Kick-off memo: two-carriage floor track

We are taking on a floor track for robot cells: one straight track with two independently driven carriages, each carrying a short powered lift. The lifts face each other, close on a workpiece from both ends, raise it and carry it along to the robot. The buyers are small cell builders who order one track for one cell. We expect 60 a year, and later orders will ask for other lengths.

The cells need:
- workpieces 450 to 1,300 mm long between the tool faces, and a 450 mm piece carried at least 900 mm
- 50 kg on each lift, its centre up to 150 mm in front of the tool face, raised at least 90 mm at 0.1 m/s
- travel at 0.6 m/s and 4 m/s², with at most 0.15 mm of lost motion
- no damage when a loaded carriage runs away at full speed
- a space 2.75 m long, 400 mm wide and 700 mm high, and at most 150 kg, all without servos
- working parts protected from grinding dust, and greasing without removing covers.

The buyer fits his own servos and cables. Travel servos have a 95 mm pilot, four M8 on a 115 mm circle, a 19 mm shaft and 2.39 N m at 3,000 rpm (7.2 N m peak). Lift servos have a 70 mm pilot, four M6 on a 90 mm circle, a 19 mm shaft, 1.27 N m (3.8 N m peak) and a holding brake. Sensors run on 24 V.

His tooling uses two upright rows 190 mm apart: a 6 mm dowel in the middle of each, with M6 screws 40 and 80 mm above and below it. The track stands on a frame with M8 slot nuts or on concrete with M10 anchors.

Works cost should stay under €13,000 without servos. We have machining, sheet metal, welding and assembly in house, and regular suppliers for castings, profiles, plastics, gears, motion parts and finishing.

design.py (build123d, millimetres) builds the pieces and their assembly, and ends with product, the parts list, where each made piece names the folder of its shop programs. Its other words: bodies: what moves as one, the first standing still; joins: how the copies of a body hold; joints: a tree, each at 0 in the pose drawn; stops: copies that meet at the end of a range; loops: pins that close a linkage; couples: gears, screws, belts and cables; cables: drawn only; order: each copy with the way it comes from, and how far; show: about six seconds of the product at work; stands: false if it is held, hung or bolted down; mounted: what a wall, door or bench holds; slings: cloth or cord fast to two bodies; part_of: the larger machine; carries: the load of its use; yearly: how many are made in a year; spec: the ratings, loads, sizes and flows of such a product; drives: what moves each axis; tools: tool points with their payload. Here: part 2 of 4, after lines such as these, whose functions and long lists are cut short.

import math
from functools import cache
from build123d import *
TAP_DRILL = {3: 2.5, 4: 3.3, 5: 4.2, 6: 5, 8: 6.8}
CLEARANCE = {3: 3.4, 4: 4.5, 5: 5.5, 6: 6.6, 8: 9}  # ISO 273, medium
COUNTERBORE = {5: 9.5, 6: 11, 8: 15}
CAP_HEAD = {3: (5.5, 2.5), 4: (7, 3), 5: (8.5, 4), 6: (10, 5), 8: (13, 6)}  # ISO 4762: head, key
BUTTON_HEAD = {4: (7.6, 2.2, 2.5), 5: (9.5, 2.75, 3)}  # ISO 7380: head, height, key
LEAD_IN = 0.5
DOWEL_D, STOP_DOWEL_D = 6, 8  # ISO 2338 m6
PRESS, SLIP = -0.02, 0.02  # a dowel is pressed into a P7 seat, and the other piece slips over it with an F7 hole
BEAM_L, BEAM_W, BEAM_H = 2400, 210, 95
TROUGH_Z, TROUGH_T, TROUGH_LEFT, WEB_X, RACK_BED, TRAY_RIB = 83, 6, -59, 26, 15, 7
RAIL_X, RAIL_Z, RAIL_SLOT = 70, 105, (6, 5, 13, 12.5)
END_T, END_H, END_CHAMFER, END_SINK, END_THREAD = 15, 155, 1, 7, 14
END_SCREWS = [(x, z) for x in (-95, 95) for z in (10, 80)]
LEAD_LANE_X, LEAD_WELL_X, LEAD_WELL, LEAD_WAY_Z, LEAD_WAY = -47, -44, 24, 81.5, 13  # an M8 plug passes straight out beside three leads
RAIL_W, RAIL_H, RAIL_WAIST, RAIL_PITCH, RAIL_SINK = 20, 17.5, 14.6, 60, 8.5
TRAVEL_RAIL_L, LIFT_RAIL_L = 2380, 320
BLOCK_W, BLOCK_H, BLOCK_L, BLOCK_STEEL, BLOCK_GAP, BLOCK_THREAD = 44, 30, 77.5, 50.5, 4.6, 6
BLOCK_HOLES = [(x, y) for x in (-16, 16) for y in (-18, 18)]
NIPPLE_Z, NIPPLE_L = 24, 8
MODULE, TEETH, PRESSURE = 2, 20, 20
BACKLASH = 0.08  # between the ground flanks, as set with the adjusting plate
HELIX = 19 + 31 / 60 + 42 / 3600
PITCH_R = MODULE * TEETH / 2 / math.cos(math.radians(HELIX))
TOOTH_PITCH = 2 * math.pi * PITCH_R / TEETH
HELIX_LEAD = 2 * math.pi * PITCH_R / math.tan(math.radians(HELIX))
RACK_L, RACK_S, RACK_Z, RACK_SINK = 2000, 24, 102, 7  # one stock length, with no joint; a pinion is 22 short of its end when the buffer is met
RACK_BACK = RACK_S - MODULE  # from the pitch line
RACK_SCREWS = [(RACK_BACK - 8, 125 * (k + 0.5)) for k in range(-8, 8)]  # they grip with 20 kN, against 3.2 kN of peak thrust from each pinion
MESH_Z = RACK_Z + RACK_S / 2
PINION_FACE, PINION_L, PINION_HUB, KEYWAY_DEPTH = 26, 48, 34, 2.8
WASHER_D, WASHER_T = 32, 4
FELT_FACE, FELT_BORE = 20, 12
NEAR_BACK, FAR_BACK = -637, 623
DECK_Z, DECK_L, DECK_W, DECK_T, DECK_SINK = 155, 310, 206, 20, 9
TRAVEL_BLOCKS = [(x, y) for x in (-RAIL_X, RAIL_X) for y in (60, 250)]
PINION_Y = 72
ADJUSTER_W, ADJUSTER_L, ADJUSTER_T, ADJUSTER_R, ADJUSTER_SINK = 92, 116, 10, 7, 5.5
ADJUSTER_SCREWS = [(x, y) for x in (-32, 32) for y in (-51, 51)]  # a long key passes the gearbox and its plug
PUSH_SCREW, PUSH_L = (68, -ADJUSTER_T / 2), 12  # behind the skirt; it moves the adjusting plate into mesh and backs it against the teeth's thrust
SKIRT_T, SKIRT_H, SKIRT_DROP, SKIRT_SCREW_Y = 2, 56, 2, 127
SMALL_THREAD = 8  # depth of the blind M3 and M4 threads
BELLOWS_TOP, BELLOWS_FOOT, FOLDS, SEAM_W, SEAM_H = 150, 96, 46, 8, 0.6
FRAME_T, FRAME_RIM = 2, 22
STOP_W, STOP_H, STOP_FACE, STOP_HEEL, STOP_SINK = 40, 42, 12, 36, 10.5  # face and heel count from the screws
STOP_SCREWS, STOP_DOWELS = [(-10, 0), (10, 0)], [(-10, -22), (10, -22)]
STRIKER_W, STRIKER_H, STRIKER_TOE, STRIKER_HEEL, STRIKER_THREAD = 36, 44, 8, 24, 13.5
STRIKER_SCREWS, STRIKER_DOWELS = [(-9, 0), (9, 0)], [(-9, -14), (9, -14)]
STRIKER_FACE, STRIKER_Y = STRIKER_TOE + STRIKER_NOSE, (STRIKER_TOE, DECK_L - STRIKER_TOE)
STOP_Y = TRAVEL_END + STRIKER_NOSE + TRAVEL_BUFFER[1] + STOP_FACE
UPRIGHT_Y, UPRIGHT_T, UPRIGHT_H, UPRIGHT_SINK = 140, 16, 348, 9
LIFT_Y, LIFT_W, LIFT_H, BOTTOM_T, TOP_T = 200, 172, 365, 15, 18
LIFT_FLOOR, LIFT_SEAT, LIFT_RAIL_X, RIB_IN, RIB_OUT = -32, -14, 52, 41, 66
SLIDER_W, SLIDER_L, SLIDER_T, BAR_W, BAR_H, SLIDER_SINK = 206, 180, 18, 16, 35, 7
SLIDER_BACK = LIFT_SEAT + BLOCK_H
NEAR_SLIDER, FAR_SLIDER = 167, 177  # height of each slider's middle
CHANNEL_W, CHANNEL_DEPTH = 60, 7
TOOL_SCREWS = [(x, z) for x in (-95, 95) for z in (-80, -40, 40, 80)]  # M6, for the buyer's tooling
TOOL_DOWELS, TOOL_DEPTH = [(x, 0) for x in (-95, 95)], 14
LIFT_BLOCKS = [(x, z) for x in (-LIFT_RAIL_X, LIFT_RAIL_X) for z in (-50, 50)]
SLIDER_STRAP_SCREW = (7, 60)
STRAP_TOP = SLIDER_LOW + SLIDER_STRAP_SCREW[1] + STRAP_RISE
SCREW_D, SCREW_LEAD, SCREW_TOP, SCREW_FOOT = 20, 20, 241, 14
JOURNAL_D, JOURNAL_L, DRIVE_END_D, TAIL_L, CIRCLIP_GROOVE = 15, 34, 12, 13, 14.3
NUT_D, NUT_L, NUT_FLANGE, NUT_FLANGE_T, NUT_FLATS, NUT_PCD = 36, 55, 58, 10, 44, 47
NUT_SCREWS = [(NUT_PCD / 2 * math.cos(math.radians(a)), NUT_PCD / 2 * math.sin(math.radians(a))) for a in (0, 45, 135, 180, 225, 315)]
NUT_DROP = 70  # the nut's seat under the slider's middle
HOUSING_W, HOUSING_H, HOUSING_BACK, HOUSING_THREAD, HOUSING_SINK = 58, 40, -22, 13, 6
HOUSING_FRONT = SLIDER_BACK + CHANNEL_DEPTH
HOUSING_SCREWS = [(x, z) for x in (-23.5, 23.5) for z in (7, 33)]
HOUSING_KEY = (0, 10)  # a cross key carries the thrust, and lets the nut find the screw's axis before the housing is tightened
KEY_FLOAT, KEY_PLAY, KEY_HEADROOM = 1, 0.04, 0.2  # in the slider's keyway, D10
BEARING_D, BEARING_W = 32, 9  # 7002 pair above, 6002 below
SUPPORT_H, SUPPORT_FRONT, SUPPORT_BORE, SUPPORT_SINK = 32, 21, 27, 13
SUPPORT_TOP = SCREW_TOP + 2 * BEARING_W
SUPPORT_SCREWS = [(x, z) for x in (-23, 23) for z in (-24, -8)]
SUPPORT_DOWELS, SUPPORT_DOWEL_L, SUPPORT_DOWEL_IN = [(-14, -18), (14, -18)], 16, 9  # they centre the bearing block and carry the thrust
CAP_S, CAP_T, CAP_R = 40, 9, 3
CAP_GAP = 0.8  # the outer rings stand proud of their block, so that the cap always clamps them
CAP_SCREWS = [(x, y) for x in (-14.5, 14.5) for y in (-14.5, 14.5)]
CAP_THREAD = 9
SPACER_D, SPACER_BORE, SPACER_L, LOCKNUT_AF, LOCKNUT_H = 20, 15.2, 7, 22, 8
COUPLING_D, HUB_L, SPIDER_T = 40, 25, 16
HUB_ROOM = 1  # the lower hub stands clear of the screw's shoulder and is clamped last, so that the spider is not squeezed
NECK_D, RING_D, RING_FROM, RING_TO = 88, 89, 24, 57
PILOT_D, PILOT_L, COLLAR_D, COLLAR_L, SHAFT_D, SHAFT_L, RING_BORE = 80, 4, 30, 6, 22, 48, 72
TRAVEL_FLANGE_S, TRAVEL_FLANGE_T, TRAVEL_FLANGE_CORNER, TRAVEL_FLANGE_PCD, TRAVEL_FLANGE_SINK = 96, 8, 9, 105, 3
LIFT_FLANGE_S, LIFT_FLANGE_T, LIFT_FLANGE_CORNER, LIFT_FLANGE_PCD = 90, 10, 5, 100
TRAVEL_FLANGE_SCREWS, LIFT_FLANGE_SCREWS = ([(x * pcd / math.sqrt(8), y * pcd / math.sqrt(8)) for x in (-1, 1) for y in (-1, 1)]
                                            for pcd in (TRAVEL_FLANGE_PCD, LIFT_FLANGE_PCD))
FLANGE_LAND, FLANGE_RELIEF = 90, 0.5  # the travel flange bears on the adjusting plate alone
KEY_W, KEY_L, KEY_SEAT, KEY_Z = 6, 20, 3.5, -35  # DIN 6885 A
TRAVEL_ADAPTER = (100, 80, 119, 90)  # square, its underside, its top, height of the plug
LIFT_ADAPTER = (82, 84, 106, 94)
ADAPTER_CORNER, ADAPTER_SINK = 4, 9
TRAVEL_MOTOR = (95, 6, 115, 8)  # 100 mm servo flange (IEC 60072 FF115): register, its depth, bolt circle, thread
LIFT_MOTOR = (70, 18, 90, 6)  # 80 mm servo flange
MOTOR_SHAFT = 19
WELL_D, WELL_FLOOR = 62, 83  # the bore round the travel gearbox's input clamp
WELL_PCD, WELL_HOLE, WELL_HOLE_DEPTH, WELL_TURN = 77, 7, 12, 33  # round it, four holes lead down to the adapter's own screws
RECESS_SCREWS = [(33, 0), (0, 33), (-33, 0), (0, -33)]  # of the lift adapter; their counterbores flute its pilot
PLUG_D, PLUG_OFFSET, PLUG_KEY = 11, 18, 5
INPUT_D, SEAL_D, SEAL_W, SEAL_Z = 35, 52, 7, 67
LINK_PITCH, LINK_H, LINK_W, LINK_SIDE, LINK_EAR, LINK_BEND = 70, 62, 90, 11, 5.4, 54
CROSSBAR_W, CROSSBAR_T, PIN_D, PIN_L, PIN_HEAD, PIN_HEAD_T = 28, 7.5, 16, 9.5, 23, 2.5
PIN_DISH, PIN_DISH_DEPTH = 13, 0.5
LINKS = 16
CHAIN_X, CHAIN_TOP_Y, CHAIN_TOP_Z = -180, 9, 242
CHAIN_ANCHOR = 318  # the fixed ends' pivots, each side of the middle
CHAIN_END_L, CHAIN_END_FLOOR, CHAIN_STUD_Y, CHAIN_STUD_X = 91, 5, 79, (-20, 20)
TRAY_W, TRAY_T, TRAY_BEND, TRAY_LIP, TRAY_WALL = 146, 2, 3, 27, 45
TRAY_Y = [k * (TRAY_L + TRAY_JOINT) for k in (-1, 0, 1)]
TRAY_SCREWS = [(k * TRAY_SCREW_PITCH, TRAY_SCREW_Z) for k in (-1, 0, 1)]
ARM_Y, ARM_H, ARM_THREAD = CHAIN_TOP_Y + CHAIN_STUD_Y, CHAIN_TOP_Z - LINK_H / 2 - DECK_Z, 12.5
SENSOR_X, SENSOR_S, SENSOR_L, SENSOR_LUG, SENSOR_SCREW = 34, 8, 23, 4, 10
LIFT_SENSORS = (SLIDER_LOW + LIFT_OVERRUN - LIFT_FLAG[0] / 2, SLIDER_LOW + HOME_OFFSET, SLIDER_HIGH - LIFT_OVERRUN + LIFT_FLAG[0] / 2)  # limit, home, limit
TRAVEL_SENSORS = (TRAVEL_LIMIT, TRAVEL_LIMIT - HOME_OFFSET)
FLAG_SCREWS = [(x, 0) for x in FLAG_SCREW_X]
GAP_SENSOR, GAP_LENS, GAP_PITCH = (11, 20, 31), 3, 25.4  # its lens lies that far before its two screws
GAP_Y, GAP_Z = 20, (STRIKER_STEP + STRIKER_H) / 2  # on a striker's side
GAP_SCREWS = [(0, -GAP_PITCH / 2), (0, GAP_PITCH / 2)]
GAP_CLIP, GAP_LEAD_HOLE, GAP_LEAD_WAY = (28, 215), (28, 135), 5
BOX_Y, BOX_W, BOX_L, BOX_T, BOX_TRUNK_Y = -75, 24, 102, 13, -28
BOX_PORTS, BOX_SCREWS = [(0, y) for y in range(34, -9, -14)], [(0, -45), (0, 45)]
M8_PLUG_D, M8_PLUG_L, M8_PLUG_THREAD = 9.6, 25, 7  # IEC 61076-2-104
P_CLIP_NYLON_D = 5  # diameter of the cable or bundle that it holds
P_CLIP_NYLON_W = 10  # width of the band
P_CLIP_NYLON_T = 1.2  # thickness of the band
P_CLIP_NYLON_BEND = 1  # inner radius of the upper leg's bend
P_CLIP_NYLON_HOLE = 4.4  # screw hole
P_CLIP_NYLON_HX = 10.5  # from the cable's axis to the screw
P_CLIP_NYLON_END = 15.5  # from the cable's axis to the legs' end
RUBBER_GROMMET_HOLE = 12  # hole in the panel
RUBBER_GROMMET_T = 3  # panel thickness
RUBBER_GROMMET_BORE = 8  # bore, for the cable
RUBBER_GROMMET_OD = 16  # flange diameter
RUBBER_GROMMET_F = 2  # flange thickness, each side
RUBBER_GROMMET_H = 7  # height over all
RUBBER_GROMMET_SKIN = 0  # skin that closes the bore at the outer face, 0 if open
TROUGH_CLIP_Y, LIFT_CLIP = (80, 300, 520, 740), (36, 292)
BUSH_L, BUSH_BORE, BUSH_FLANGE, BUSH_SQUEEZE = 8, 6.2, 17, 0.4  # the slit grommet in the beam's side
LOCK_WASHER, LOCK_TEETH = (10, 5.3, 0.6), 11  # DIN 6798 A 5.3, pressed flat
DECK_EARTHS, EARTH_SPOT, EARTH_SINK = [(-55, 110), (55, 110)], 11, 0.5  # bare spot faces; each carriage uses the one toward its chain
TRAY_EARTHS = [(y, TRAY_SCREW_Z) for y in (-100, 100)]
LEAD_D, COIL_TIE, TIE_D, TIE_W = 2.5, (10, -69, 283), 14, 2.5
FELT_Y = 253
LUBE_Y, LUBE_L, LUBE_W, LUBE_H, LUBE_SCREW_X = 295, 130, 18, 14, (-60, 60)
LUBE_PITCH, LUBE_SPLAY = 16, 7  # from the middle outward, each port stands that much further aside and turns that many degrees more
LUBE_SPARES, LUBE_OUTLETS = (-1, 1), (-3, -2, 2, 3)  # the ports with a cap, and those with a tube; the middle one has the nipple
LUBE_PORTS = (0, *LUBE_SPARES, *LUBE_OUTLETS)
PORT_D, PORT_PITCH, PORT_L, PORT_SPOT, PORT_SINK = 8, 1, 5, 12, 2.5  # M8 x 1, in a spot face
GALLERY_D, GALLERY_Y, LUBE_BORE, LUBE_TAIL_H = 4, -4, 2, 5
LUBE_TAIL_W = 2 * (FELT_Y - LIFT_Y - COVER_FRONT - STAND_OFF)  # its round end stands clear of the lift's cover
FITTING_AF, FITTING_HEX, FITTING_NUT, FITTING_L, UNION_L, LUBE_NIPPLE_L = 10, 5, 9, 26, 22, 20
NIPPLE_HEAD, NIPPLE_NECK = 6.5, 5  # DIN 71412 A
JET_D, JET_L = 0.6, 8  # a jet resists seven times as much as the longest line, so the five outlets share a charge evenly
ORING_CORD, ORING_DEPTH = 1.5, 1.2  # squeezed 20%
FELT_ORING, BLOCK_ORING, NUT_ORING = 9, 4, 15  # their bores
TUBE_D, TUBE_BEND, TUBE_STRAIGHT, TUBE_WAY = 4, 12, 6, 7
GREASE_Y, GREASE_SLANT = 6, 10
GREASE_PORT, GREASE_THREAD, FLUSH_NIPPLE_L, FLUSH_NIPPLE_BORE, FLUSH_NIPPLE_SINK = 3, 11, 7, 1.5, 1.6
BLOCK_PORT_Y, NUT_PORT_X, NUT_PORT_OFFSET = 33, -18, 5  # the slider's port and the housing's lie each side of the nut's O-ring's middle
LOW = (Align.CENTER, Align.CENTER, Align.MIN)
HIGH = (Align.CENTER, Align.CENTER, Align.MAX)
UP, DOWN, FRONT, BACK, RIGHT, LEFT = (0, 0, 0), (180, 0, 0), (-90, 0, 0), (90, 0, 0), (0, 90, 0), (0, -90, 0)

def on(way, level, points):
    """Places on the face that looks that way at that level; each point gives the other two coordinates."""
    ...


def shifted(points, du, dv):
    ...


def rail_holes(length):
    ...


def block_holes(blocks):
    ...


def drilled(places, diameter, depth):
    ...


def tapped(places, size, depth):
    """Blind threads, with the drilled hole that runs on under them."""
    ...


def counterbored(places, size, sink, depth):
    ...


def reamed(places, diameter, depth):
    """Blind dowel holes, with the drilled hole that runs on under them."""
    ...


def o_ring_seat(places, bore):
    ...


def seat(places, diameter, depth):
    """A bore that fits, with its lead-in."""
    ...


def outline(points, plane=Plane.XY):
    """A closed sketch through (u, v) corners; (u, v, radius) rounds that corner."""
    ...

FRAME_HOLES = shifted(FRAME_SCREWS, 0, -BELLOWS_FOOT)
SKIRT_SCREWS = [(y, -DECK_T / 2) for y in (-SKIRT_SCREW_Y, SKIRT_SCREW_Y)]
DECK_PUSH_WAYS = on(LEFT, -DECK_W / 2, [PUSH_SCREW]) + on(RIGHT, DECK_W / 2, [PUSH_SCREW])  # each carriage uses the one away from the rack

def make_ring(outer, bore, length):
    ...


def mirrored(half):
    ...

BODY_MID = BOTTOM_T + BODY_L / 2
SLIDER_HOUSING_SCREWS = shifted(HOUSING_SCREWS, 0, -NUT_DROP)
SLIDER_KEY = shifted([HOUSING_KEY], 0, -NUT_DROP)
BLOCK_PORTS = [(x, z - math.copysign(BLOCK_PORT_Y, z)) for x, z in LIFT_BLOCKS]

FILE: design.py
NUT_SEAL = [(NUT_PORT_X, HOUSING_H / 2)]
SLIDER_NUT_PORT, HOUSING_PORT = shifted(NUT_SEAL, -NUT_PORT_OFFSET, -NUT_DROP), shifted(NUT_SEAL, NUT_PORT_OFFSET, 0)


def grease_way(x, y, z, slant):
    """The drilling from the slider's side to a port: its mouth, just outside the face, and its depth."""
    run = (SLIDER_W / 2 - abs(x)) / math.cos(math.radians(slant)) + 1
    return Location((x, y, z), (0, math.copysign(90 + math.copysign(slant, z), x), 0)) * Pos(0, 0, run), run + GREASE_PORT / 2


GREASE_WAYS = {6: [grease_way(x, GREASE_Y, z, GREASE_SLANT) for x, z in BLOCK_PORTS],  # by the nipple's thread
               8: [grease_way(x, (CHANNEL_DEPTH + SLIDER_T) / 2, z, 0) for x, z in SLIDER_NUT_PORT]}


def keyway(places, length, width, depth):
    with BuildSketch(*places) as slot:
        SlotOverall(length, width)
    extrude(slot.sketch, -depth, mode=Mode.SUBTRACT)


def make_slider():
    """Its back lies on y = 0, on the blocks; its two bars reach past the cover and carry the tooling."""
    stand = (Align.CENTER, Align.MIN, Align.CENTER)
    with BuildPart() as slider:
        Box(SLIDER_W, BAR_H, SLIDER_L, align=stand)
        with Locations((0, SLIDER_T, 0)):
            Box(SLIDER_W - 2 * BAR_W, BAR_H, SLIDER_L, align=stand, mode=Mode.SUBTRACT)
        Box(CHANNEL_W, CHANNEL_DEPTH, SLIDER_L, align=stand, mode=Mode.SUBTRACT)
        counterbored(on(FRONT, SLIDER_T, block_holes(LIFT_BLOCKS)), 5, SLIDER_SINK, SLIDER_T)
        counterbored(on(FRONT, SLIDER_T, SLIDER_HOUSING_SCREWS), 5, HOUSING_SINK, SLIDER_T)
        tapped(on(BACK, 0, FLAG_SCREWS), 3, SMALL_THREAD)
        tapped(on(FRONT, BAR_H, TOOL_SCREWS), 6, TOOL_DEPTH)
        reamed(on(FRONT, BAR_H, TOOL_DOWELS), DOWEL_D, TOOL_DEPTH)
        tapped(on(RIGHT, SLIDER_W / 2, [SLIDER_STRAP_SCREW]), 4, SMALL_THREAD)
        keyway(on(BACK, CHANNEL_DEPTH, SLIDER_KEY), KEY_L + 2 * KEY_FLOAT, KEY_W + KEY_PLAY, KEY_W / 2 + KEY_HEADROOM)
        drilled(on(BACK, 0, BLOCK_PORTS), GREASE_PORT, GREASE_Y)
        drilled(on(BACK, CHANNEL_DEPTH, SLIDER_NUT_PORT), GREASE_PORT, GREASE_Y)
        for size, ways in GREASE_WAYS.items():
            for mouth, depth in ways:
                drilled([mouth], TAP_DRILL[size], depth)
                drilled([mouth], size, GREASE_THREAD)
                with Locations(mouth * Pos(0, 0, -depth)):
                    Cone(0, TAP_DRILL[size] / 2, 0.3 * TAP_DRILL[size], align=HIGH, mode=Mode.SUBTRACT)
    return slider.part


def make_nut_housing():
    with BuildPart() as housing:
        with Locations((0, HOUSING_BACK, 0)):
            Box(HOUSING_W, HOUSING_FRONT - HOUSING_BACK, HOUSING_H, align=(Align.CENTER, Align.MIN, Align.MIN))
        seat(on(DOWN, 0, [(0, 0)]), NUT_D, HOUSING_H)
        tapped(on(DOWN, 0, NUT_SCREWS), 6, HOUSING_THREAD)
        tapped(on(FRONT, HOUSING_FRONT, HOUSING_SCREWS), 5, HOUSING_THREAD)
        keyway(on(FRONT, HOUSING_FRONT, [HOUSING_KEY]), KEY_L, KEY_W, KEY_W / 2)
        o_ring_seat(on(FRONT, HOUSING_FRONT, NUT_SEAL), NUT_ORING)
        drilled(on(FRONT, HOUSING_FRONT, HOUSING_PORT), GREASE_PORT, HOUSING_THREAD)
    return housing.part


def make_bearing_block():
    """The screw hangs from it: the load goes by locknut and bearings onto its shoulder."""
    depth = SUPPORT_FRONT - LIFT_FLOOR
    with BuildPart() as block:
        with Locations((0, LIFT_FLOOR, -CAP_GAP)):
            Box(HOUSING_W, depth, SUPPORT_H, align=(Align.CENTER, Align.MIN, Align.MAX))
        seat(on(UP, -CAP_GAP, [(0, 0)]), BEARING_D, 2 * BEARING_W - CAP_GAP)
        drilled(on(UP, -CAP_GAP, [(0, 0)]), SUPPORT_BORE, SUPPORT_H)
        tapped(on(UP, -CAP_GAP, CAP_SCREWS), 4, CAP_THREAD)
        counterbored(on(FRONT, SUPPORT_FRONT, SUPPORT_SCREWS), 5, SUPPORT_SINK, depth)
        reamed(on(BACK, LIFT_FLOOR, SUPPORT_DOWELS), DOWEL_D + PRESS, SUPPORT_DOWEL_IN)
    return block.part


def make_bearing_cap():
    with BuildPart() as cap:
        with BuildSketch():
            RectangleRounded(CAP_S, CAP_S, CAP_R)
            Circle(SUPPORT_BORE / 2, mode=Mode.SUBTRACT)
        extrude(amount=CAP_T)
        drilled(on(UP, CAP_T, CAP_SCREWS), CLEARANCE[4], CAP_T)
    return cap.part


def make_bearing_spacer():
    return make_ring(SPACER_D, SPACER_BORE, SPACER_L)


# ======== Bought: fasteners

def hex_socket(top, across, depth):
    with BuildPart() as socket:
        with BuildSketch(Plane.XY.offset(top)):
            RegularPolygon(across / 2, 6, major_radius=False)
        extrude(amount=-depth)
    return socket.part


@cache
def make_screw(standard, size, length):
    with BuildPart() as screw:
        Cylinder(size / 2, length, align=HIGH)
        chamfer(screw.edges().sort_by(Axis.Z)[0], 0.1 * size)
        if standard == "ISO4762":
            (head, key), height = CAP_HEAD[size], size
            Cylinder(head / 2, height, align=LOW)
            chamfer(screw.edges().sort_by(Axis.Z)[-1], 0.08 * size)
        else:
            head, height, key = BUTTON_HEAD[size]
            with BuildSketch(Plane.XZ):
                with BuildLine():
                    Polyline((0.62 * key, height), (0, height), (0, 0), (head / 2, 0), (head / 2, 0.15 * height))
                    RadiusArc((head / 2, 0.15 * height), (0.62 * key, height), -0.55 * head)
                make_face()
            revolve(axis=Axis.Z)
        add(hex_socket(height, key, 0.55 * height), mode=Mode.SUBTRACT)
    return screw.part


def make_set_screw(size, length):
    with BuildPart() as screw:
        Cylinder(size / 2, length, align=HIGH)
        chamfer(screw.edges().sort_by(Axis.Z)[0], 0.12 * size)
        add(hex_socket(0, size / 2, 0.6 * size), mode=Mode.SUBTRACT)
    return screw.part


def make_pin(diameter, length):
    with BuildPart() as pin:
        Cylinder(diameter / 2, length, align=LOW)
        chamfer(pin.edges().sort_by(Axis.Z)[-1], 0.6)
    return pin.part


def make_hex_nut(size, across, height):
    with BuildPart() as nut:
        with BuildSketch():
            RegularPolygon(across / 2, 6, major_radius=False)
            Circle(size / 2, mode=Mode.SUBTRACT)
        extrude(amount=height)
    return nut.part


def make_insert_nut():
    """ISO 7040 M5."""
    body = make_hex_nut(5, 8, 4.7)
    with BuildPart() as nut:
        add(body)
        with Locations((0, 0, 4.7)):
            Cone(3.75, 3.2, 1.5, align=LOW)
        Hole(2.5)
    return nut.part


def make_dowel(diameter, length):
    with BuildPart() as dowel:
        Cylinder(diameter / 2, length, align=LOW)
        chamfer(dowel.edges().filter_by(GeomType.CIRCLE), diameter / 10)
    return dowel.part


def make_lock_washer():
    outer, bore, thickness = LOCK_WASHER
    with BuildPart() as washer:
        with BuildSketch():
            Circle(outer / 2)
            Circle(bore / 2, mode=Mode.SUBTRACT)
            with PolarLocations(outer / 2, LOCK_TEETH):
                Rectangle(2.4, 0.5, mode=Mode.SUBTRACT)
        extrude(amount=thickness)
    return washer.part


def make_o_ring(bore):
    with BuildPart() as ring:
        Torus((bore + ORING_CORD) / 2, ORING_CORD / 2)
    return ring.part


def make_key():
    with BuildPart() as key:
        with BuildSketch():
            SlotOverall(KEY_L, KEY_W)
        extrude(amount=KEY_W)
        chamfer(key.faces().sort_by(Axis.Z)[0].edges() + key.faces().sort_by(Axis.Z)[-1].edges(), 0.3)
    return key.part


def make_circlip():
    with BuildPart() as ring:
        with BuildSketch():
            with Locations((0, 0.4)):
                Circle(CIRCLIP_GROOVE / 2 + 1.8)
            with Locations((-3.4, -8.2), (3.4, -8.2)):
                Circle(1.8)
                Circle(0.85, mode=Mode.SUBTRACT)
            Circle(CIRCLIP_GROOVE / 2, mode=Mode.SUBTRACT)
            Rectangle(3.3, 12, align=(Align.CENTER, Align.MAX), mode=Mode.SUBTRACT)
        extrude(amount=1)
    return ring.part


def make_buffer(diameter, length, stud, stud_length):
    with BuildPart() as buffer:
        Cylinder(diameter / 2, length, align=LOW)
        fillet(buffer.edges().sort_by(Axis.Z)[-1], diameter / 8)
        Cylinder(stud / 2, stud_length, align=HIGH)
    return buffer.part


# ======== Bought: guides, rack, pinion and screw

def rail_section(play):
    wide, waist, h = RAIL_W / 2 + play, RAIL_WAIST / 2 + play, RAIL_H
    return outline(mirrored([(wide, -play), (wide, 0.45 * h), (waist, 0.58 * h), (waist, 0.68 * h), (wide, 0.8 * h),
                             (wide, 0.95 * h + play), (wide - 0.05 * h, h + play)]), Plane.XZ)


def make_rail(length):
    with BuildPart() as rail:
        extrude(rail_section(0), length / 2, both=True)
        holes = on(UP, RAIL_H, [(0, y) for y in rail_holes(length)])
        drilled(holes, 6, RAIL_H)
        drilled(holes, COUNTERBORE[5], RAIL_SINK)
    return rail.part


def make_guide_block(top_fed):
    """Drawn on a rail that lies on z = 0. Grease enters the end cap at +y: from above through an O-ring, or by a tube fitting."""
    with BuildPart() as block:
        with Locations((0, 0, BLOCK_GAP)):
            Box(BLOCK_W, BLOCK_STEEL, BLOCK_H - BLOCK_GAP, align=LOW)
            chamfer(block.edges().filter_by(Axis.Y).group_by(Axis.Z)[-1], 0.6)
            Box(BLOCK_W - 1.5, BLOCK_L, BLOCK_H - BLOCK_GAP - 1.5, align=LOW)  # end caps with their wipers
        if top_fed:
            port = on(UP, BLOCK_H, [(0, BLOCK_PORT_Y)])
            with Locations(*port):
                Cylinder(BLOCK_ORING / 2 + 2 * ORING_CORD, 2, align=HIGH)
            o_ring_seat(port, BLOCK_ORING)
            drilled(port, 2, BLOCK_H - RAIL_H)
        else:
            with Locations(*on(FRONT, BLOCK_L / 2, [(0, NIPPLE_Z)])):
                Cylinder(3.5, NIPPLE_L, align=LOW)
        extrude(rail_section(0.04), BLOCK_L / 2, both=True, mode=Mode.SUBTRACT)
        drilled(on(UP, BLOCK_H, BLOCK_HOLES), 5, BLOCK_THREAD)
    return block.part


def make_rack():
    """The pitch line runs along y, the teeth face -x and lean right-handed; each end halves a gap."""
    flank = math.tan(math.radians(PRESSURE)) / math.cos(math.radians(HELIX))
    lean, root = math.tan(math.radians(HELIX)), 1.25 * MODULE
    gap = [(x, side * (TOOTH_PITCH / 4 - x * flank)) for side, x in ((-1, -MODULE), (-1, root), (1, root), (1, -MODULE))]
    count = round(RACK_L / 2 / TOOTH_PITCH) + 1
    teeth = [p for k in range(-count, count + 1) for p in shifted(gap, 0, k * TOOTH_PITCH + lean * RACK_S / 2)]
    profile = outline(teeth + [(RACK_BACK, teeth[-1][1]), (RACK_BACK, teeth[0][1])], Plane.XY.offset(-RACK_S / 2))
    with BuildPart() as rack:
        add(Solid.extrude(profile.face(), (0, -lean * RACK_S, RACK_S)))
        Box(3 * RACK_S, RACK_L, 2 * RACK_S, mode=Mode.INTERSECT)
        counterbored(on(UP, RACK_S / 2, RACK_SCREWS), 6, RACK_SINK, RACK_S)
    return rack.part


def helical_teeth(face, backlash):
    """Left-hand involute teeth about z = 0, where a tooth points along +x."""
    pressure = math.atan(math.tan(math.radians(PRESSURE)) / math.cos(math.radians(HELIX)))
    base, root, tip = PITCH_R * math.cos(pressure), PITCH_R - 1.25 * MODULE, PITCH_R + MODULE
    twist = 360 * face / HELIX_LEAD

    def flank(radius, tooth, side):
        roll = math.acos(min(base / radius, 1))
        half = (TOOTH_PITCH / 2 - backlash) / 2 / PITCH_R + math.tan(pressure) - pressure - math.tan(roll) + roll
        angle = 2 * math.pi * tooth / TEETH + side * half + math.radians(twist / 2)
        return radius * math.cos(angle), radius * math.sin(angle)

    radii = [base + (tip - base) * share for share in (0, 0.1, 0.3, 0.6, 1)]
    with BuildSketch(Plane.XY.offset(-face / 2)) as section:
        with BuildLine():
            for k in range(TEETH):
                Spline(*[flank(r, k, -1) for r in radii])
                RadiusArc(flank(tip, k, -1), flank(tip, k, 1), -tip)
                Spline(*[flank(r, k, 1) for r in radii[::-1]])
                Polyline(flank(base, k, 1), flank(root, k, 1), flank(root, k + 1, -1), flank(base, k + 1, -1))
        make_face()
        fillet(section.vertices().sort_by_distance((0, 0, 0))[:2 * TEETH], MODULE / 2)
    return Solid.extrude_linear_with_rotation(section.sketch.face(), (0, 0, -face / 2), (0, 0, face), -twist)


def make_pinion():
    top = PINION_L - PINION_FACE / 2
    with BuildPart() as pinion:
        Cylinder(PINION_HUB / 2, top, align=LOW)
        chamfer(pinion.edges().sort_by(Axis.Z)[-1], LEAD_IN)
        add(helical_teeth(PINION_FACE, BACKLASH))
        seat(on(UP, top, [(0, 0)]), SHAFT_D, PINION_L)
        Box(SHAFT_D / 2 + KEYWAY_DEPTH, KEY_W, 2 * PINION_L, align=(Align.MIN, Align.CENTER, Align.CENTER), mode=Mode.SUBTRACT)
    return pinion.part


def make_ball_screw():
    """The shoulder under the fixed bearings lies on z = 0."""
    thread, journal, groove = SCREW_TOP - SCREW_FOOT, JOURNAL_D / 2, SCREW_FOOT - SCREW_TOP - BEARING_W
    top, foot = JOURNAL_L + HUB_ROOM + HUB_L, -thread - TAIL_L
    half = [(0, top), (DRIVE_END_D / 2 - LEAD_IN, top), (DRIVE_END_D / 2, top - LEAD_IN), (DRIVE_END_D / 2, JOURNAL_L), (journal - LEAD_IN, JOURNAL_L),
            (journal, JOURNAL_L - LEAD_IN), (journal, 0), (SCREW_D / 2, 0), (SCREW_D / 2, -thread), (journal, -thread), (journal, groove),
            (CIRCLIP_GROOVE / 2, groove), (CIRCLIP_GROOVE / 2, groove - 1.1), (journal, groove - 1.1), (journal, foot + LEAD_IN), (journal - LEAD_IN, foot), (0, foot)]
    with BuildPart() as screw:
        revolve(outline(half, Plane.XZ), Axis.Z)
    return screw.part


def make_ball_nut():
    with BuildPart() as nut:
        with BuildSketch():
            Circle(NUT_FLANGE / 2)
            Rectangle(NUT_FLANGE, NUT_FLATS, mode=Mode.INTERSECT)
        extrude(amount=-NUT_FLANGE_T)
        drilled(on(UP, 0, NUT_SCREWS), CLEARANCE[6], NUT_FLANGE_T)
        Cylinder(NUT_D / 2 - 0.01, NUT_L - NUT_FLANGE_T, align=LOW)  # g6
        chamfer(nut.edges().sort_by(Axis.Z)[-1], 0.8)
        Hole(SCREW_D / 2 + 0.05)
        with BuildSketch(Plane.XY.offset(HOUSING_H / 2)):  # a groove leads the grease round to the lubrication hole
            Circle(NUT_D / 2)
            Circle(NUT_D / 2 - 1, mode=Mode.SUBTRACT)
        extrude(amount=2, both=True, mode=Mode.SUBTRACT)
        drilled(on(LEFT, -NUT_D / 2, [(0, HOUSING_H / 2)]), 2, NUT_D / 2)
    return nut.part


def sectors(count, start, span, inner):
    """The jaws of a coupling hub, or the legs of its spider."""
    with BuildSketch() as sketch:
        with PolarLocations(0, count, start):
            reach = COUPLING_D * math.tan(math.radians(span / 2))
            Polygon((0, 0), (COUPLING_D, -reach), (COUPLING_D, reach), align=None)
        Circle(inner, mode=Mode.SUBTRACT)
        Circle(COUPLING_D / 2, mode=Mode.INTERSECT)
    return sketch.sketch


def make_coupling_hub(bore, keyed):
    """A slit clamp hub under z = 0 with three jaws above it; its own screw draws the slit shut."""
    with BuildPart() as hub:
        Cylinder(COUPLING_D / 2, HUB_L, align=HIGH)
        extrude(sectors(3, 0 if keyed else 60, 36, 12), SPIDER_T - 2, dir=(0, 0, 1))
        Hole(bore / 2)
        with Locations((0, 0, -HUB_L)):
            Box(COUPLING_D, 1.5, 14, align=(Align.MAX, Align.CENTER, Align.MIN), mode=Mode.SUBTRACT)
            if keyed:
                Box(bore / 2 + KEYWAY_DEPTH, KEY_W, HUB_L, align=(Align.MIN, Align.CENTER, Align.MIN), mode=Mode.SUBTRACT)
        with Locations(*on(FRONT, 5, [(-15, 7 - HUB_L)])):
            Cylinder(4, COUPLING_D, align=LOW, mode=Mode.SUBTRACT)
            Cylinder(3.5, 3, align=LOW)
            Cylinder(2, 10, align=HIGH)
    return hub.part


def make_spider():
    with BuildPart() as spider:
        extrude(sectors(6, 30, 24, 9), SPIDER_T, dir=(0, 0, 1))
        Cylinder(11.5, SPIDER_T, align=LOW)
        Hole(7)
    return spider.part


# ======== Bought: planetary gearboxes

KEY_PLACE = Location((SHAFT_D / 2 - KEY_SEAT, 0, KEY_Z), RIGHT)


def gearbox_flange(square, thickness, corner, holes):
    with BuildPart() as flange:
        Box(square, square, thickness, align=LOW)
        chamfer(flange.edges().filter_by(Axis.Z), corner)
        Cylinder(NECK_D / 2, RING_FROM, align=LOW)
        Cylinder(PILOT_D / 2 - 0.015, PILOT_L, align=HIGH)  # h7
        chamfer(flange.edges().sort_by(Axis.Z)[0], LEAD_IN)
        drilled(on(UP, thickness, holes), CLEARANCE[6], thickness)
        Hole(COLLAR_D / 2 + 0.1)
        drilled(on(UP, 21, [(0, 0)]), 55, 20)  # room of the output bearings
    return flange.part


def make_lift_gearbox_flange():
    return gearbox_flange(LIFT_FLANGE_S, LIFT_FLANGE_T, LIFT_FLANGE_CORNER, LIFT_FLANGE_SCREWS)


def make_travel_gearbox_flange():
    plain = gearbox_flange(TRAVEL_FLANGE_S, TRAVEL_FLANGE_T, TRAVEL_FLANGE_CORNER, TRAVEL_FLANGE_SCREWS)
    with BuildPart() as flange:
        add(plain)
        drilled(on(UP, TRAVEL_FLANGE_T, TRAVEL_FLANGE_SCREWS), COUNTERBORE[6], TRAVEL_FLANGE_SINK)
        with BuildSketch():
            Rectangle(TRAVEL_FLANGE_S, TRAVEL_FLANGE_S)
            Rectangle(FLANGE_LAND, FLANGE_LAND, mode=Mode.SUBTRACT)
        extrude(amount=FLANGE_RELIEF, mode=Mode.SUBTRACT)
    return flange.part


def sunk_heads(points, top, depth):
    """The M4 cap screws that hold a gearbox together, in their counterbores."""
    head, key = CAP_HEAD[4]
    drilled(on(UP, top, points), ADAPTER_SINK, depth)
    with Locations(*on(UP, top - depth, points)):
        Cylinder(head / 2, 4, align=LOW)
    with BuildSketch(*on(UP, top - depth + 4, points)) as sockets:
        RegularPolygon(key / 2, 6, major_radius=False)
    extrude(sockets.sketch, -2.2, mode=Mode.SUBTRACT)


def adapter_features(sizes, motor):
    """What both motor flanges have: neck, register, threads and the rooms inside. The hole for the input clamp's key looks along -y."""
    (square, underside, top, plug), (register, depth, bolt_circle, size) = sizes, motor
    neck = [(0, RING_TO), (RING_D / 2, RING_TO), (RING_D / 2, underside - 3), (RING_D / 2 - 6, underside + 9), (0, underside + 9)]
    revolve(outline(neck, Plane.XZ), Axis.Z)
    seat(on(UP, top, [(0, 0)]), register, depth)
    with Locations((0, 0, top)):
        with PolarLocations(bolt_circle / 2, 4, 45):
            Cylinder(size / 2, 2 * size, align=HIGH, mode=Mode.SUBTRACT)
    drilled(on(UP, top, [(0, 0)]), SEAL_D, top - SEAL_Z)
    drilled(on(UP, top, [(0, 0)]), INPUT_D + 0.2, top)
    drilled(on(UP, SEAL_Z - 2, [(0, 0)]), 47, 6)  # room of the input bearing
    drilled(on(BACK, -square / 2, [(-PLUG_OFFSET, plug)]), PLUG_D, square / 2)


def make_travel_gearbox_adapter():
    square, underside, top, _ = TRAVEL_ADAPTER
    floor = top - TRAVEL_MOTOR[1]
    with BuildPart() as adapter:
        with BuildSketch(Plane.XY.offset(underside)):
            RectangleRounded(square, square, ADAPTER_CORNER)
        extrude(amount=top - underside)
        chamfer(adapter.faces().sort_by(Axis.Z)[-1].edges(), LEAD_IN)
        adapter_features(TRAVEL_ADAPTER, TRAVEL_MOTOR)
        drilled(on(UP, floor, [(0, 0)]), WELL_D, floor - WELL_FLOOR)
        with Locations((0, 0, floor)):
            with PolarLocations(WELL_PCD / 2, 4, WELL_TURN):
                Cylinder(WELL_HOLE / 2, WELL_HOLE_DEPTH, align=HIGH, mode=Mode.SUBTRACT)
    return adapter.part


def make_lift_gearbox_adapter():
    square, underside, top, _ = LIFT_ADAPTER
    with BuildPart() as adapter:
        with Locations((0, 0, underside)):
            Box(square, square, top - underside, align=LOW)
        chamfer(adapter.edges().filter_by(Axis.Z), ADAPTER_CORNER)
        chamfer(adapter.faces().sort_by(Axis.Z)[-1].edges(), 1)
        adapter_features(LIFT_ADAPTER, LIFT_MOTOR)
        sunk_heads(RECESS_SCREWS, top, LIFT_MOTOR[1] + 4.5)
    return adapter.part


def make_gearbox_plug():
    with BuildPart() as plug:
        Cylinder(PLUG_D / 2 + 2.5, 1.5, align=LOW)
        fillet(plug.edges().sort_by(Axis.Z)[-1], 1)
        Cylinder(PLUG_D / 2, 6, align=HIGH)
        add(hex_socket(1.5, PLUG_KEY, 3), mode=Mode.SUBTRACT)
    return plug.part


def make_gearbox_output(ratio):
    """Shaft, bearings, carrier and three planets as one; their teeth are left out"""
    sun = RING_BORE / (ratio - 1)
    with BuildPart() as output:
        Cylinder(SHAFT_D / 2 - 0.005, SHAFT_L, align=HIGH)  # h6
        chamfer(output.edges().sort_by(Axis.Z)[0], LEAD_IN)
        with Locations((0, 0, -COLLAR_L)):
            Cylinder(COLLAR_D / 2, COLLAR_L + RING_FROM + 1, align=LOW)
        with Locations((0, 0, 11)):
            Cylinder(27.48, 19.96)
        with Locations((0, 0, RING_FROM + 1)):
            Cylinder(RING_BORE / 2 - 2, 10, align=LOW)
        with Locations((0, 0, RING_TO - 2)):
            with PolarLocations((RING_BORE + sun) / 4, 3):
                Cylinder((RING_BORE - sun) / 4 - 0.3, 18, align=HIGH)
                Cylinder(5, 22, align=HIGH)
        with BuildSketch(Plane(KEY_PLACE)):
            SlotOverall(KEY_L, KEY_W)
        extrude(amount=KEY_W, mode=Mode.SUBTRACT)
        drilled(on(DOWN, -SHAFT_L, [(0, 0)]), 8, 19)  # DIN 332 D, M8
    return output.part


def make_gearbox_input(ratio):
    """Sun, bearing and the slit clamp that takes the motor's shaft."""
    with BuildPart() as hub:
        with Locations((0, 0, RING_TO)):
            Cylinder(RING_BORE / (ratio - 1) / 2, 20, align=HIGH)
            Cylinder(INPUT_D / 2, 27, align=LOW)
        with Locations((0, 0, SEAL_Z - 5)):
            Cylinder(23.48, 5.96)
        with Locations((0, 0, 98)):
            Cylinder(23, 14, align=HIGH)
            Box(24, 2, 14, align=(Align.MAX, Align.CENTER, Align.MAX), mode=Mode.SUBTRACT)
        seat(on(UP, 98, [(0, 0)]), MOTOR_SHAFT, 32)
        with Locations(*on(BACK, -6, [(1 - PLUG_OFFSET, 91)])):
            Cylinder(5, 20, align=LOW, mode=Mode.SUBTRACT)
            Cylinder(4.25, 5, align=LOW)
            Cylinder(2.5, 12, align=HIGH)
    return hub.part


# ======== Bought: cable chain. A link runs from its pivot along +y and bends toward +z

def ear_room(x, y, toward):
    """The recess in a cheek in which the next link's ear turns, cut back further on the inside of the bend."""
    with BuildSketch(Plane.YZ.offset(x)) as room:
        with Locations((y, 0)):
            Circle(LINK_H / 2 + 0.3)
            Rectangle(2 * 10, LINK_H + 2)
            Rectangle(2 * 25, LINK_H, align=(Align.CENTER, Align.MIN))
    extrude(room.sketch, LINK_SIDE - LINK_EAR, dir=(toward, 0, 0), mode=Mode.SUBTRACT)


def outer_ear(y):
    ear_room(LINK_W / 2 - LINK_SIDE, y, 1)
    drilled(on(RIGHT, LINK_W / 2, [(y, 0)]), PIN_HEAD, PIN_HEAD_T)
    drilled(on(RIGHT, LINK_W / 2, [(y, 0)]), PIN_D, LINK_SIDE)


def inner_ear(y):
    ear_room(LINK_W / 2, y, -1)
    drilled(on(RIGHT, LINK_W / 2, [(y, 0)]), PIN_D + 0.2, PIN_L + 0.3)


def crossbar(side):
    inside = LINK_W - 2 * LINK_SIDE
    with Locations((0, LINK_PITCH / 2, side * (LINK_H / 2 - 1 - CROSSBAR_T / 2))):
        Box(inside, CROSSBAR_W, CROSSBAR_T)
        with GridLocations(inside - 16, 1, 2, 1):
            Box(2, 12, CROSSBAR_T, mode=Mode.SUBTRACT)  # for the screwdriver that opens it


def make_chain_link():
    with BuildPart() as link:
        with BuildSketch(Plane.YZ.offset(LINK_W / 2)):
            with Locations((LINK_PITCH / 2, 0)):
                SlotCenterToCenter(LINK_PITCH, LINK_H)
        extrude(amount=-LINK_SIDE)
        outer_ear(0)
        inner_ear(LINK_PITCH)
        mirror(about=Plane.YZ)
        crossbar(1)
        crossbar(-1)
    return link.part

def make_chain_end(ear):
    """An end link. Its floor, toward +z, is held by two studs."""
    with BuildPart() as end:
        with BuildSketch(Plane.YZ.offset(LINK_W / 2)):
            Circle(LINK_H / 2)
            Rectangle(CHAIN_END_L, LINK_H, align=(Align.MIN, Align.CENTER))
        extrude(amount=-LINK_SIDE)
        ear(0)
        with Locations((LINK_W / 2, CHAIN_END_L - 25, 0)):
            Box(LINK_SIDE, 42, LINK_H - 10, mode=Mode.SUBTRACT)
        drilled(on(RIGHT, LINK_W / 2, [(CHAIN_END_L - 14, 14), (CHAIN_END_L - 36, 14)]), 7, LINK_SIDE)
        mirror(about=Plane.YZ)
        crossbar(-1)
        with Locations((0, CHAIN_END_L, LINK_H / 2)):
            Box(LINK_W - 2 * LINK_SIDE, 50, CHAIN_END_FLOOR, align=(Align.CENTER, Align.MAX, Align.MAX))
        drilled(on(UP, LINK_H / 2, [(x, CHAIN_STUD_Y) for x in CHAIN_STUD_X]), CLEARANCE[5], CHAIN_END_FLOOR)
    return end.part


def make_chain_pin():
    with BuildPart() as pin:
        with Locations((0, 0, -PIN_HEAD_T)):
            Cylinder(PIN_HEAD / 2, PIN_HEAD_T + 0.8, align=LOW)
        chamfer(pin.edges().sort_by(Axis.Z)[-1], 0.8)
        Cylinder(PIN_D / 2, PIN_L, align=HIGH)
        drilled(on(UP, 0.8, [(0, 0)]), PIN_DISH, PIN_DISH_DEPTH)
    return pin.part


# ======== Bought: sensors and lubrication

def make_sensor():
    """A flat inductive switch. It senses above its origin; its lead leaves along +y."""
    with BuildPart() as sensor:
        with Locations((0, -SENSOR_S / 2, 0)):
            Box(SENSOR_S, SENSOR_L, SENSOR_S, align=(Align.CENTER, Align.MIN, Align.MIN))
        drilled(on(UP, SENSOR_S, [(0, SENSOR_SCREW)]), 6, SENSOR_S - SENSOR_LUG)
        drilled(on(UP, SENSOR_S, [(0, SENSOR_SCREW)]), CLEARANCE[3], SENSOR_S)
    return sensor.part


def make_gap_sensor():
    """A photoelectric switch with a set range. It lies on x = 0 and looks along +y."""
    thickness = GAP_SENSOR[0]
    with BuildPart() as sensor:
        with Locations((0, GAP_LENS, 0)):
            Box(*GAP_SENSOR, align=(Align.MAX, Align.MAX, Align.CENTER))
        drilled(on(FRONT, GAP_LENS, [(-thickness / 2, -4), (-thickness / 2, 4)]), 7, 0.5)
        drilled(on(RIGHT, 0, GAP_SCREWS), CLEARANCE[3], thickness)
    return sensor.part


def make_sensor_box():
    """Four M8 sockets, whose 24 V and 0 V are joined inside, and one M12 connector, A-coded, with eight pins (IEC 61076-2-101)."""
    with BuildPart() as box:
        Box(BOX_W, BOX_L, BOX_T, align=LOW)
        fillet(box.edges().filter_by(Axis.Z), 4)
        drilled(on(UP, BOX_T, BOX_SCREWS), CLEARANCE[4], BOX_T)
        drilled(on(UP, BOX_T, BOX_PORTS), 8, M8_PLUG_THREAD + 2)
        with BuildSketch(*on(UP, BOX_T, [(0, BOX_TRUNK_Y)])):
            Circle(6)
            Circle(4.2, mode=Mode.SUBTRACT)
            with Locations((0, 4.2)):
                Rectangle(0.9, 1)
            with PolarLocations(2.75, 7, -90):
                Circle(0.4)
            Circle(0.4)
        extrude(amount=12)
    return box.part


def make_sensor_plug():
    """Moulded onto a sensor's lead. Only its coupling ring turns; its three keyed pins are left out"""
    with BuildPart() as plug:
        Cylinder(4, M8_PLUG_THREAD, align=HIGH)
        Cylinder(M8_PLUG_D / 2, M8_PLUG_L, align=LOW)
        chamfer(plug.edges().sort_by(Axis.Z)[-1], 2.5)
    return plug.part


def make_slit_grommet():
    """Opens at its slit to go round the leads, and is then pushed into the wall."""
    with BuildPart() as grommet:
        Cylinder((LEAD_WAY + BUSH_SQUEEZE) / 2, BUSH_L, align=HIGH)
        chamfer(grommet.edges().sort_by(Axis.Z)[0], 1)
        Cylinder(BUSH_FLANGE / 2, RUBBER_GROMMET_F, align=LOW)
        Hole(BUSH_BORE / 2)
        Box(BUSH_FLANGE, 0.2, 3 * BUSH_L, align=(Align.MAX, Align.CENTER, Align.CENTER), mode=Mode.SUBTRACT)
    return grommet.part


def make_flush_nipple(size):
    """A funnel for the grease gun's pointed nozzle, shut by a sprung ball."""
    with BuildPart() as nipple:
        Cylinder(size / 2, FLUSH_NIPPLE_L, align=HIGH)
        chamfer(nipple.edges().sort_by(Axis.Z)[0], LEAD_IN)
        Cone(1, 2.2, 1.5, align=HIGH, mode=Mode.SUBTRACT)
        Box(size, 0.8, 1, align=HIGH, mode=Mode.SUBTRACT)
        Hole(FLUSH_NIPPLE_BORE / 2)
    return nipple.part


def make_p_clip_nylon_band():
    r, b = P_CLIP_NYLON_D / 2 + P_CLIP_NYLON_T / 2, P_CLIP_NYLON_BEND + P_CLIP_NYLON_T / 2  # to the middle of the band: the loop, the upper leg's bend
    zl, zu = r + P_CLIP_NYLON_T / 2, 1.5 * P_CLIP_NYLON_T + 0.2
    fall = math.asin((zl - zu - b) / (r + b))
    xb = (r + b) * math.cos(fall)
    deg = math.degrees(fall)
    with BuildPart() as band:
        with BuildLine(Plane.XZ) as path:
            Line((P_CLIP_NYLON_END, P_CLIP_NYLON_T / 2), (0, P_CLIP_NYLON_T / 2))
            CenterArc((0, zl), r, -90, -270 - deg)
            CenterArc((xb, zu + b), b, 180 - deg, 90 + deg)
            Line((xb, zu), (P_CLIP_NYLON_END, zu))
        with BuildSketch(Plane(origin=(P_CLIP_NYLON_END, 0, P_CLIP_NYLON_T / 2), x_dir=(0, 1, 0), z_dir=(-1, 0, 0))):
            Rectangle(P_CLIP_NYLON_W, P_CLIP_NYLON_T)
        sweep(path=path.line)
        with Locations((P_CLIP_NYLON_HX, 0)):
            Cylinder(P_CLIP_NYLON_HOLE / 2, 10, mode=Mode.SUBTRACT)
        fillet(band.edges().filter_by(Axis.Z).group_by(Axis.X)[-1], 0.4 * P_CLIP_NYLON_W)  # the legs' rounded ends
    return band.part


def make_rubber_grommet_grommet():
    with BuildPart() as grommet:
        with Locations((0, 0, RUBBER_GROMMET_F / 2), (0, 0, -RUBBER_GROMMET_T - RUBBER_GROMMET_F / 2)):
            Cylinder(RUBBER_GROMMET_OD / 2, RUBBER_GROMMET_F)
        fillet(grommet.edges(), 0.4 * RUBBER_GROMMET_F)
        with Locations((0, 0, -RUBBER_GROMMET_T / 2)):
            Cylinder(RUBBER_GROMMET_HOLE / 2, RUBBER_GROMMET_T)  # the groove that the panel sits in
        with Locations((0, 0, RUBBER_GROMMET_F - RUBBER_GROMMET_SKIN)):
            Cylinder(RUBBER_GROMMET_BORE / 2, RUBBER_GROMMET_H - RUBBER_GROMMET_SKIN, align=(Align.CENTER, Align.CENTER, Align.MAX), mode=Mode.SUBTRACT)
        rims = grommet.edges().filter_by(GeomType.CIRCLE).filter_by(lambda e: abs(e.radius - RUBBER_GROMMET_BORE / 2) < 0.01).sort_by(Axis.Z)
        fillet(rims[:1] if RUBBER_GROMMET_SKIN else rims, 0.2 * RUBBER_GROMMET_F)
    return grommet.part


def make_cable_tie():
    with BuildPart() as tie:
        with BuildSketch():
            Circle(TIE_D / 2 + 1)
            with Locations((0, -TIE_D / 2 - 2)):
                Rectangle(4.5, 4)
                Rectangle(18, 1, align=(Align.MIN, Align.CENTER))
            Circle(TIE_D / 2, mode=Mode.SUBTRACT)
        extrude(amount=TIE_W / 2, both=True)
    return tie.part


def lube_ports(numbers):
    return [Pos(k * LUBE_PITCH, LUBE_W / 2 - PORT_SINK, LUBE_H / 2) * Rot(0, 0, -k * LUBE_SPLAY) * Rot(*FRONT) for k in numbers]


def make_distributor():
    """A bar whose gallery joins seven ports. A jet in its low tail feeds the felt gear through the underside."""
    ports, felt, floor = lube_ports(LUBE_PORTS), FELT_Y - LUBE_Y, [(0, LUBE_TAIL_H / 2)]
    with BuildPart() as bar:
        Box(LUBE_L, LUBE_W, LUBE_H, align=LOW)
        chamfer(bar.edges().filter_by(Axis.X), LEAD_IN)
        with BuildSketch():
            with Locations((0, felt / 2)):
                SlotCenterToCenter(-felt, LUBE_TAIL_W, rotation=90)
        extrude(amount=LUBE_TAIL_H)
        drilled(on(UP, LUBE_H, [(x, 0) for x in LUBE_SCREW_X]), CLEARANCE[4], LUBE_H)
        with Locations(*ports):
            Cylinder(PORT_SPOT / 2, LUBE_W, align=LOW, mode=Mode.SUBTRACT)
        drilled(ports, PORT_D, PORT_L + 1)
        drilled(ports, GREASE_PORT, LUBE_W / 2 - PORT_SINK - GALLERY_Y)
        with Locations(*on(RIGHT, 0, [(GALLERY_Y, LUBE_H / 2)])):
            Cylinder(GALLERY_D / 2, 2 * max(LUBE_OUTLETS) * LUBE_PITCH, mode=Mode.SUBTRACT)
        drilled(on(UP, LUBE_H / 2, [(0, GALLERY_Y)]), LUBE_BORE, (LUBE_H - LUBE_TAIL_H + LUBE_BORE) / 2)
        drilled(on(FRONT, GALLERY_Y, floor), JET_D, GALLERY_Y - felt)
        drilled(on(BACK, felt, floor), LUBE_BORE, GALLERY_Y - felt - JET_L - LUBE_BORE / 2)
        drilled(on(DOWN, 0, [(0, felt)]), GREASE_PORT, LUBE_TAIL_H - 1)
    return bar.part


def hexagon(level, height):
    with BuildSketch(Plane.XY.offset(level)) as flats:
        RegularPolygon(FITTING_AF / 2, 6, major_radius=False)
    extrude(flats.sketch, height)


def make_distributor_fitting():
    """A metering jet, with a union nut and a sleeve that grip the tube."""
    with BuildPart() as fitting:
        with Locations((0, 0, -PORT_L)):
            Cylinder(PORT_D / 2, PORT_L + UNION_L, align=LOW)
        hexagon(0, FITTING_HEX)
        hexagon(UNION_L - FITTING_NUT, FITTING_NUT)
        with Locations((0, 0, FITTING_L)):
            Cone(PORT_D / 2, TUBE_D / 2 + LEAD_IN, FITTING_L - UNION_L, align=HIGH)
        Hole(JET_D / 2)
        drilled(on(UP, FITTING_L, [(0, 0)]), LUBE_BORE, FITTING_L + PORT_L - JET_L)
    return fitting.part


def make_distributor_cap():
    """A spare outlet, shut by a blind nut."""
    with BuildPart() as cap:
        with Locations((0, 0, -PORT_L)):
            Cylinder(PORT_D / 2, PORT_L + UNION_L, align=LOW)
        hexagon(0, FITTING_HEX)
        hexagon(UNION_L - FITTING_NUT, FITTING_NUT)
        chamfer(cap.faces().sort_by(Axis.Z)[-1].edges(), 1)
    return cap.part


def make_distributor_nipple():
    with BuildPart() as nipple:
        Cylinder(PORT_D / 2, PORT_L, align=HIGH)
        Cone(PORT_D / 2, NIPPLE_NECK / 2, LUBE_NIPPLE_L - NIPPLE_NECK, align=LOW)
        hexagon(0, FITTING_NUT)
        with Locations((0, 0, LUBE_NIPPLE_L)):
            Cylinder(NIPPLE_HEAD / 2, NIPPLE_NECK, align=HIGH)
        fillet(nipple.edges().sort_by(Axis.Z)[-1], LUBE_BORE)
        Hole(LUBE_BORE / 2)
    return nipple.part


def make_felt_gear():
    with BuildPart() as gear:
        add(helical_teeth(FELT_FACE, 0))  # no backlash: it wipes both flanks
        Hole(FELT_BORE / 2 + 0.05)
    return gear.part


FELT_HANG = DECK_Z - DECK_T - MESH_Z


def make_felt_spindle():
    """A hollow axle, screwed into the carriage plate from below; grease leaves by its cross hole."""
    with BuildPart() as spindle:
        Cylinder(4, FELT_HANG + 12, align=LOW)
        Cylinder(FELT_BORE / 2, FELT_FACE + 1)
        with BuildSketch(Plane.XY.offset(FELT_HANG)):
            RegularPolygon(8.5, 6, major_radius=False)
        extrude(amount=FELT_FACE / 2 + 0.1 - FELT_HANG)
        with Locations((0, 0, -FELT_FACE / 2 - 0.1)):
            Cylinder(10, 3, align=HIGH)
        drilled(on(UP, FELT_HANG + 12, [(0, 0)]), 3, FELT_HANG + 14)
        drilled(on(RIGHT, FELT_BORE / 2, [(0, 0)]), 2, FELT_BORE)
    return spindle.part


# ======== How a chain lies

def root(rising, low, high):
    for _ in range(28):
        middle = (low + high) / 2
        low, high = (middle, high) if rising(middle) < 0 else (low, middle)
    return middle


def chain_slopes(reach):
    """Each link's slope, from the fixed end on, with the moving end that far outboard of it: a run in the tray, the bend, and a straight run up to the bracket."""
    def slopes(lying, upper):
        return [min(max((k + 1 - lying) * LINK_BEND, 0), upper) for k in range(LINKS)]

    def span(angles, share):
        return LINK_PITCH * sum(share(math.radians(a)) for a in angles)

    def risen(lying):
        return slopes(lying, root(lambda upper: CHAIN_TOP_Z - TRAY_T - LINK_H / 2 - span(slopes(lying, upper), math.sin), 90, 180))

    return risen(root(lambda lying: span(risen(lying), math.cos) - reach, 0, LINKS - 3.5))


def chain_pivots(end, reach):
    """The places of a chain's links and of its moving end; end is -1 for the near chain and 1 for the far one."""
    y, z, places = CHAIN_ANCHOR, TRAY_T + LINK_H / 2, []
    for slope in chain_slopes(reach) + [180]:
        places.append(Pos(CHAIN_X, end * y, z) * Rot(0, 0, 90 - 90 * end) * Rot(slope, 0, 0))
        y, z = y + LINK_PITCH * math.cos(math.radians(slope)), z + LINK_PITCH * math.sin(math.radians(slope))
    return places


def chain_bends(reach):
    slopes = chain_slopes(reach)
    return [b - a for a, b in zip([0] + slopes, slopes)]


# ======== Where everything stands. Of each list, the first half belongs to the near side and the second to the far

def each(frames, places):
    return [frame * place for frame in frames for place in (places if isinstance(places, list) else [places])]


HALF_TURN = Rot(0, 0, 180)
BACKS, SLIDER_Z = (NEAR_BACK, FAR_BACK), (NEAR_SLIDER, FAR_SLIDER)
ENDS = [Location(), HALF_TURN]
END_PLATES = each(ENDS, Pos(0, -BEAM_L / 2, 0))
RAILS = [Pos(x, 0, RAIL_Z) for x in (RAIL_X, -RAIL_X)]
RACK = Pos(PITCH_R, 0, MESH_Z)
TRAYS = [Pos(-BEAM_W / 2, y, 0) for y in TRAY_Y]
MIDDLE_TRAY = TRAYS[1]
DECKS = [Pos(0, NEAR_BACK, DECK_Z), Pos(0, FAR_BACK, DECK_Z) * HALF_TURN]
STOPS = each(ENDS, Pos(0, -STOP_Y, TROUGH_Z))
STRIKERS = each(DECKS, [Location((0, y, -DECK_T), DOWN) * turn for y, turn in zip(STRIKER_Y, ENDS)])
GAP_FLAG_PLACE, GAP_SENSOR_PLACE = STRIKERS[1] * Pos(STRIKER_W / 2, GAP_Y, GAP_Z), STRIKERS[3] * Pos(-STRIKER_W / 2, GAP_Y, GAP_Z)
SENSOR_BOX = Location((-BEAM_W / 2, BOX_Y, LEAD_WAY_Z), LEFT)
FRAMES = [frame for plate, deck in zip(END_PLATES, DECKS)
          for frame in (plate * Pos(0, 0, BELLOWS_FOOT), deck * Pos(0, 0, BELLOWS_FOOT - DECK_Z) * HALF_TURN, deck * Pos(0, DECK_L, BELLOWS_FOOT - DECK_Z))]
SKIRTS = each(DECKS, [Pos(0, DECK_L / 2, 0) * turn * Pos(DECK_W / 2, 0, 0) for turn in ENDS])
TRAVEL_BOXES = each(DECKS, Pos(0, PINION_Y, 0))
PUSH_SCREWS = [deck * way * Pos(0, 0, PUSH_L - (DECK_W - ADJUSTER_W) / 2) for deck, way in zip(DECKS, DECK_PUSH_WAYS)]
PINION_SHAFTS = [Location(box.position, (0, 0, -math.degrees(box.position.Y / PITCH_R))) for box in TRAVEL_BOXES]  # rolled into mesh
PINIONS = each(PINION_SHAFTS, Pos(0, 0, MESH_Z - DECK_Z))
DISTRIBUTORS = each(DECKS, Pos(0, LUBE_Y, 0))
FELT_AXLES = each(DECKS, Pos(0, FELT_Y, MESH_Z - DECK_Z))
ARMS = [Pos(-DECK_W / 2, place.position.Y, DECK_Z) for place in each(DECKS, Pos(0, ARM_Y, 0))]
STRAPS = each(DECKS, Pos(DECK_W / 2, UPRIGHT_Y + UPRIGHT_T / 2, STRAP_TOP))
LIFTS = each(DECKS, Pos(0, LIFT_Y, 0))
LIFT_BODIES = each(LIFTS, Pos(0, 0, BODY_MID))
LIFT_TOPS = each(LIFTS, Pos(0, 0, LIFT_H))
LIFT_BOXES = each(LIFT_TOPS, Rot(0, 0, 90))
SUPPORTS = each(LIFTS, Pos(0, 0, SUPPORT_TOP))
COVERS = each(LIFTS, Pos(0, 0, LIFT_H / 2))
SLIDERS = [lift * Pos(0, SLIDER_BACK, z) for lift, z in zip(LIFTS, SLIDER_Z)]
NUTS = each(SLIDERS, Pos(0, -SLIDER_BACK, -NUT_DROP))
FLAGS = [flag for deck, slider in zip(DECKS, SLIDERS) for flag in (Location((deck * Pos(0, DECK_L / 2, -DECK_T)).position, (0, 180, 0)), slider * Rot(*BACK))]
SENSORS = [sensor for end, turn, lift in zip((-1, 1), ENDS, LIFTS)
           for sensor in (*(Pos(-SENSOR_X, end * y, TROUGH_Z) * turn for y in TRAVEL_SENSORS),
                          *(lift * place * HALF_TURN for place in on(FRONT, LIFT_FLOOR, [(SENSOR_X, z) for z in LIFT_SENSORS])))]
CLIPS = [clip for end, lift in zip((-1, 1), LIFTS)
         for clip in (*(Pos(LEAD_LANE_X, end * y, TROUGH_Z) for y in TROUGH_CLIP_Y), lift * on(FRONT, LIFT_FLOOR, [LIFT_CLIP])[0] * HALF_TURN)]
CLIPS.append(DECKS[1] * on(DOWN, -DECK_T, [GAP_CLIP])[0] * HALF_TURN)  # the odd one holds the gap sensor's lead
EARTHS = [earth for on_tray, deck, on_deck in zip(on(LEFT, -TRAY_T, TRAY_EARTHS), DECKS, on(UP, -EARTH_SINK, DECK_EARTHS))
          for earth in (MIDDLE_TRAY * on_tray, deck * on_deck)]
REACHES = [abs(back) - CHAIN_TOP_Y - CHAIN_ANCHOR for back in BACKS]
CHAINS = [chain_pivots(end, reach) for end, reach in zip((-1, 1), REACHES)]
BELLOWS_L = [gap - 2 * FRAME_T for gap in (BEAM_L / 2 + NEAR_BACK, FAR_BACK - NEAR_BACK - 2 * DECK_L, BEAM_L / 2 - FAR_BACK)]

CAP, BUTTON = "ISO4762", "ISO7380"
SCREWS = {  # name: standard, size, length, places
    "Rail screw": (CAP, 5, 20, each(RAILS, on(UP, RAIL_H - RAIL_SINK, [(0, y) for y in rail_holes(TRAVEL_RAIL_L)]))),
    "Rack screw": (CAP, 6, 30, each([RACK], on(UP, RACK_S / 2 - RACK_SINK, RACK_SCREWS))),
    "End plate screw": (CAP, 6, 20, each(END_PLATES, on(BACK, END_SINK - END_T, END_SCREWS))),
    "Stop screw": (CAP, 8, 45, each(STOPS, on(UP, STOP_H - STOP_SINK, STOP_SCREWS))),
    "Striker screw": (CAP, 8, 45, each(STRIKERS, on(UP, STRIKER_H - STOP_SINK, STRIKER_SCREWS))),
    "Tray screw": (BUTTON, 5, 12, each(TRAYS, on(LEFT, -TRAY_T, TRAY_SCREWS))),
    "End frame screw": (BUTTON, 4, 16, each(FRAMES[::3], on(FRONT, FRAME_T, FRAME_HOLES))),
    "Carriage frame screw": (BUTTON, 4, 8, each(FRAMES[1:3] + FRAMES[4:], on(FRONT, FRAME_T, FRAME_HOLES[:3]))),
    "Skirt screw": (BUTTON, 4, 8, each(SKIRTS, on(RIGHT, SKIRT_T, SKIRT_SCREWS))),
    "Carriage screw": (CAP, 5, 16, each(DECKS, on(UP, -DECK_SINK, block_holes(TRAVEL_BLOCKS)))),
    "Adjusting screw": (CAP, 5, 12, each(TRAVEL_BOXES, on(UP, -ADJUSTER_SINK, ADJUSTER_SCREWS))),
    "Travel gearbox screw": (CAP, 6, 14, each(TRAVEL_BOXES, on(UP, TRAVEL_FLANGE_T - TRAVEL_FLANGE_SINK, TRAVEL_FLANGE_SCREWS))),
    "Pinion screw": (CAP, 8, 25, each(PINIONS, on(DOWN, -PINION_FACE / 2 - WASHER_T, [(0, 0)]))),
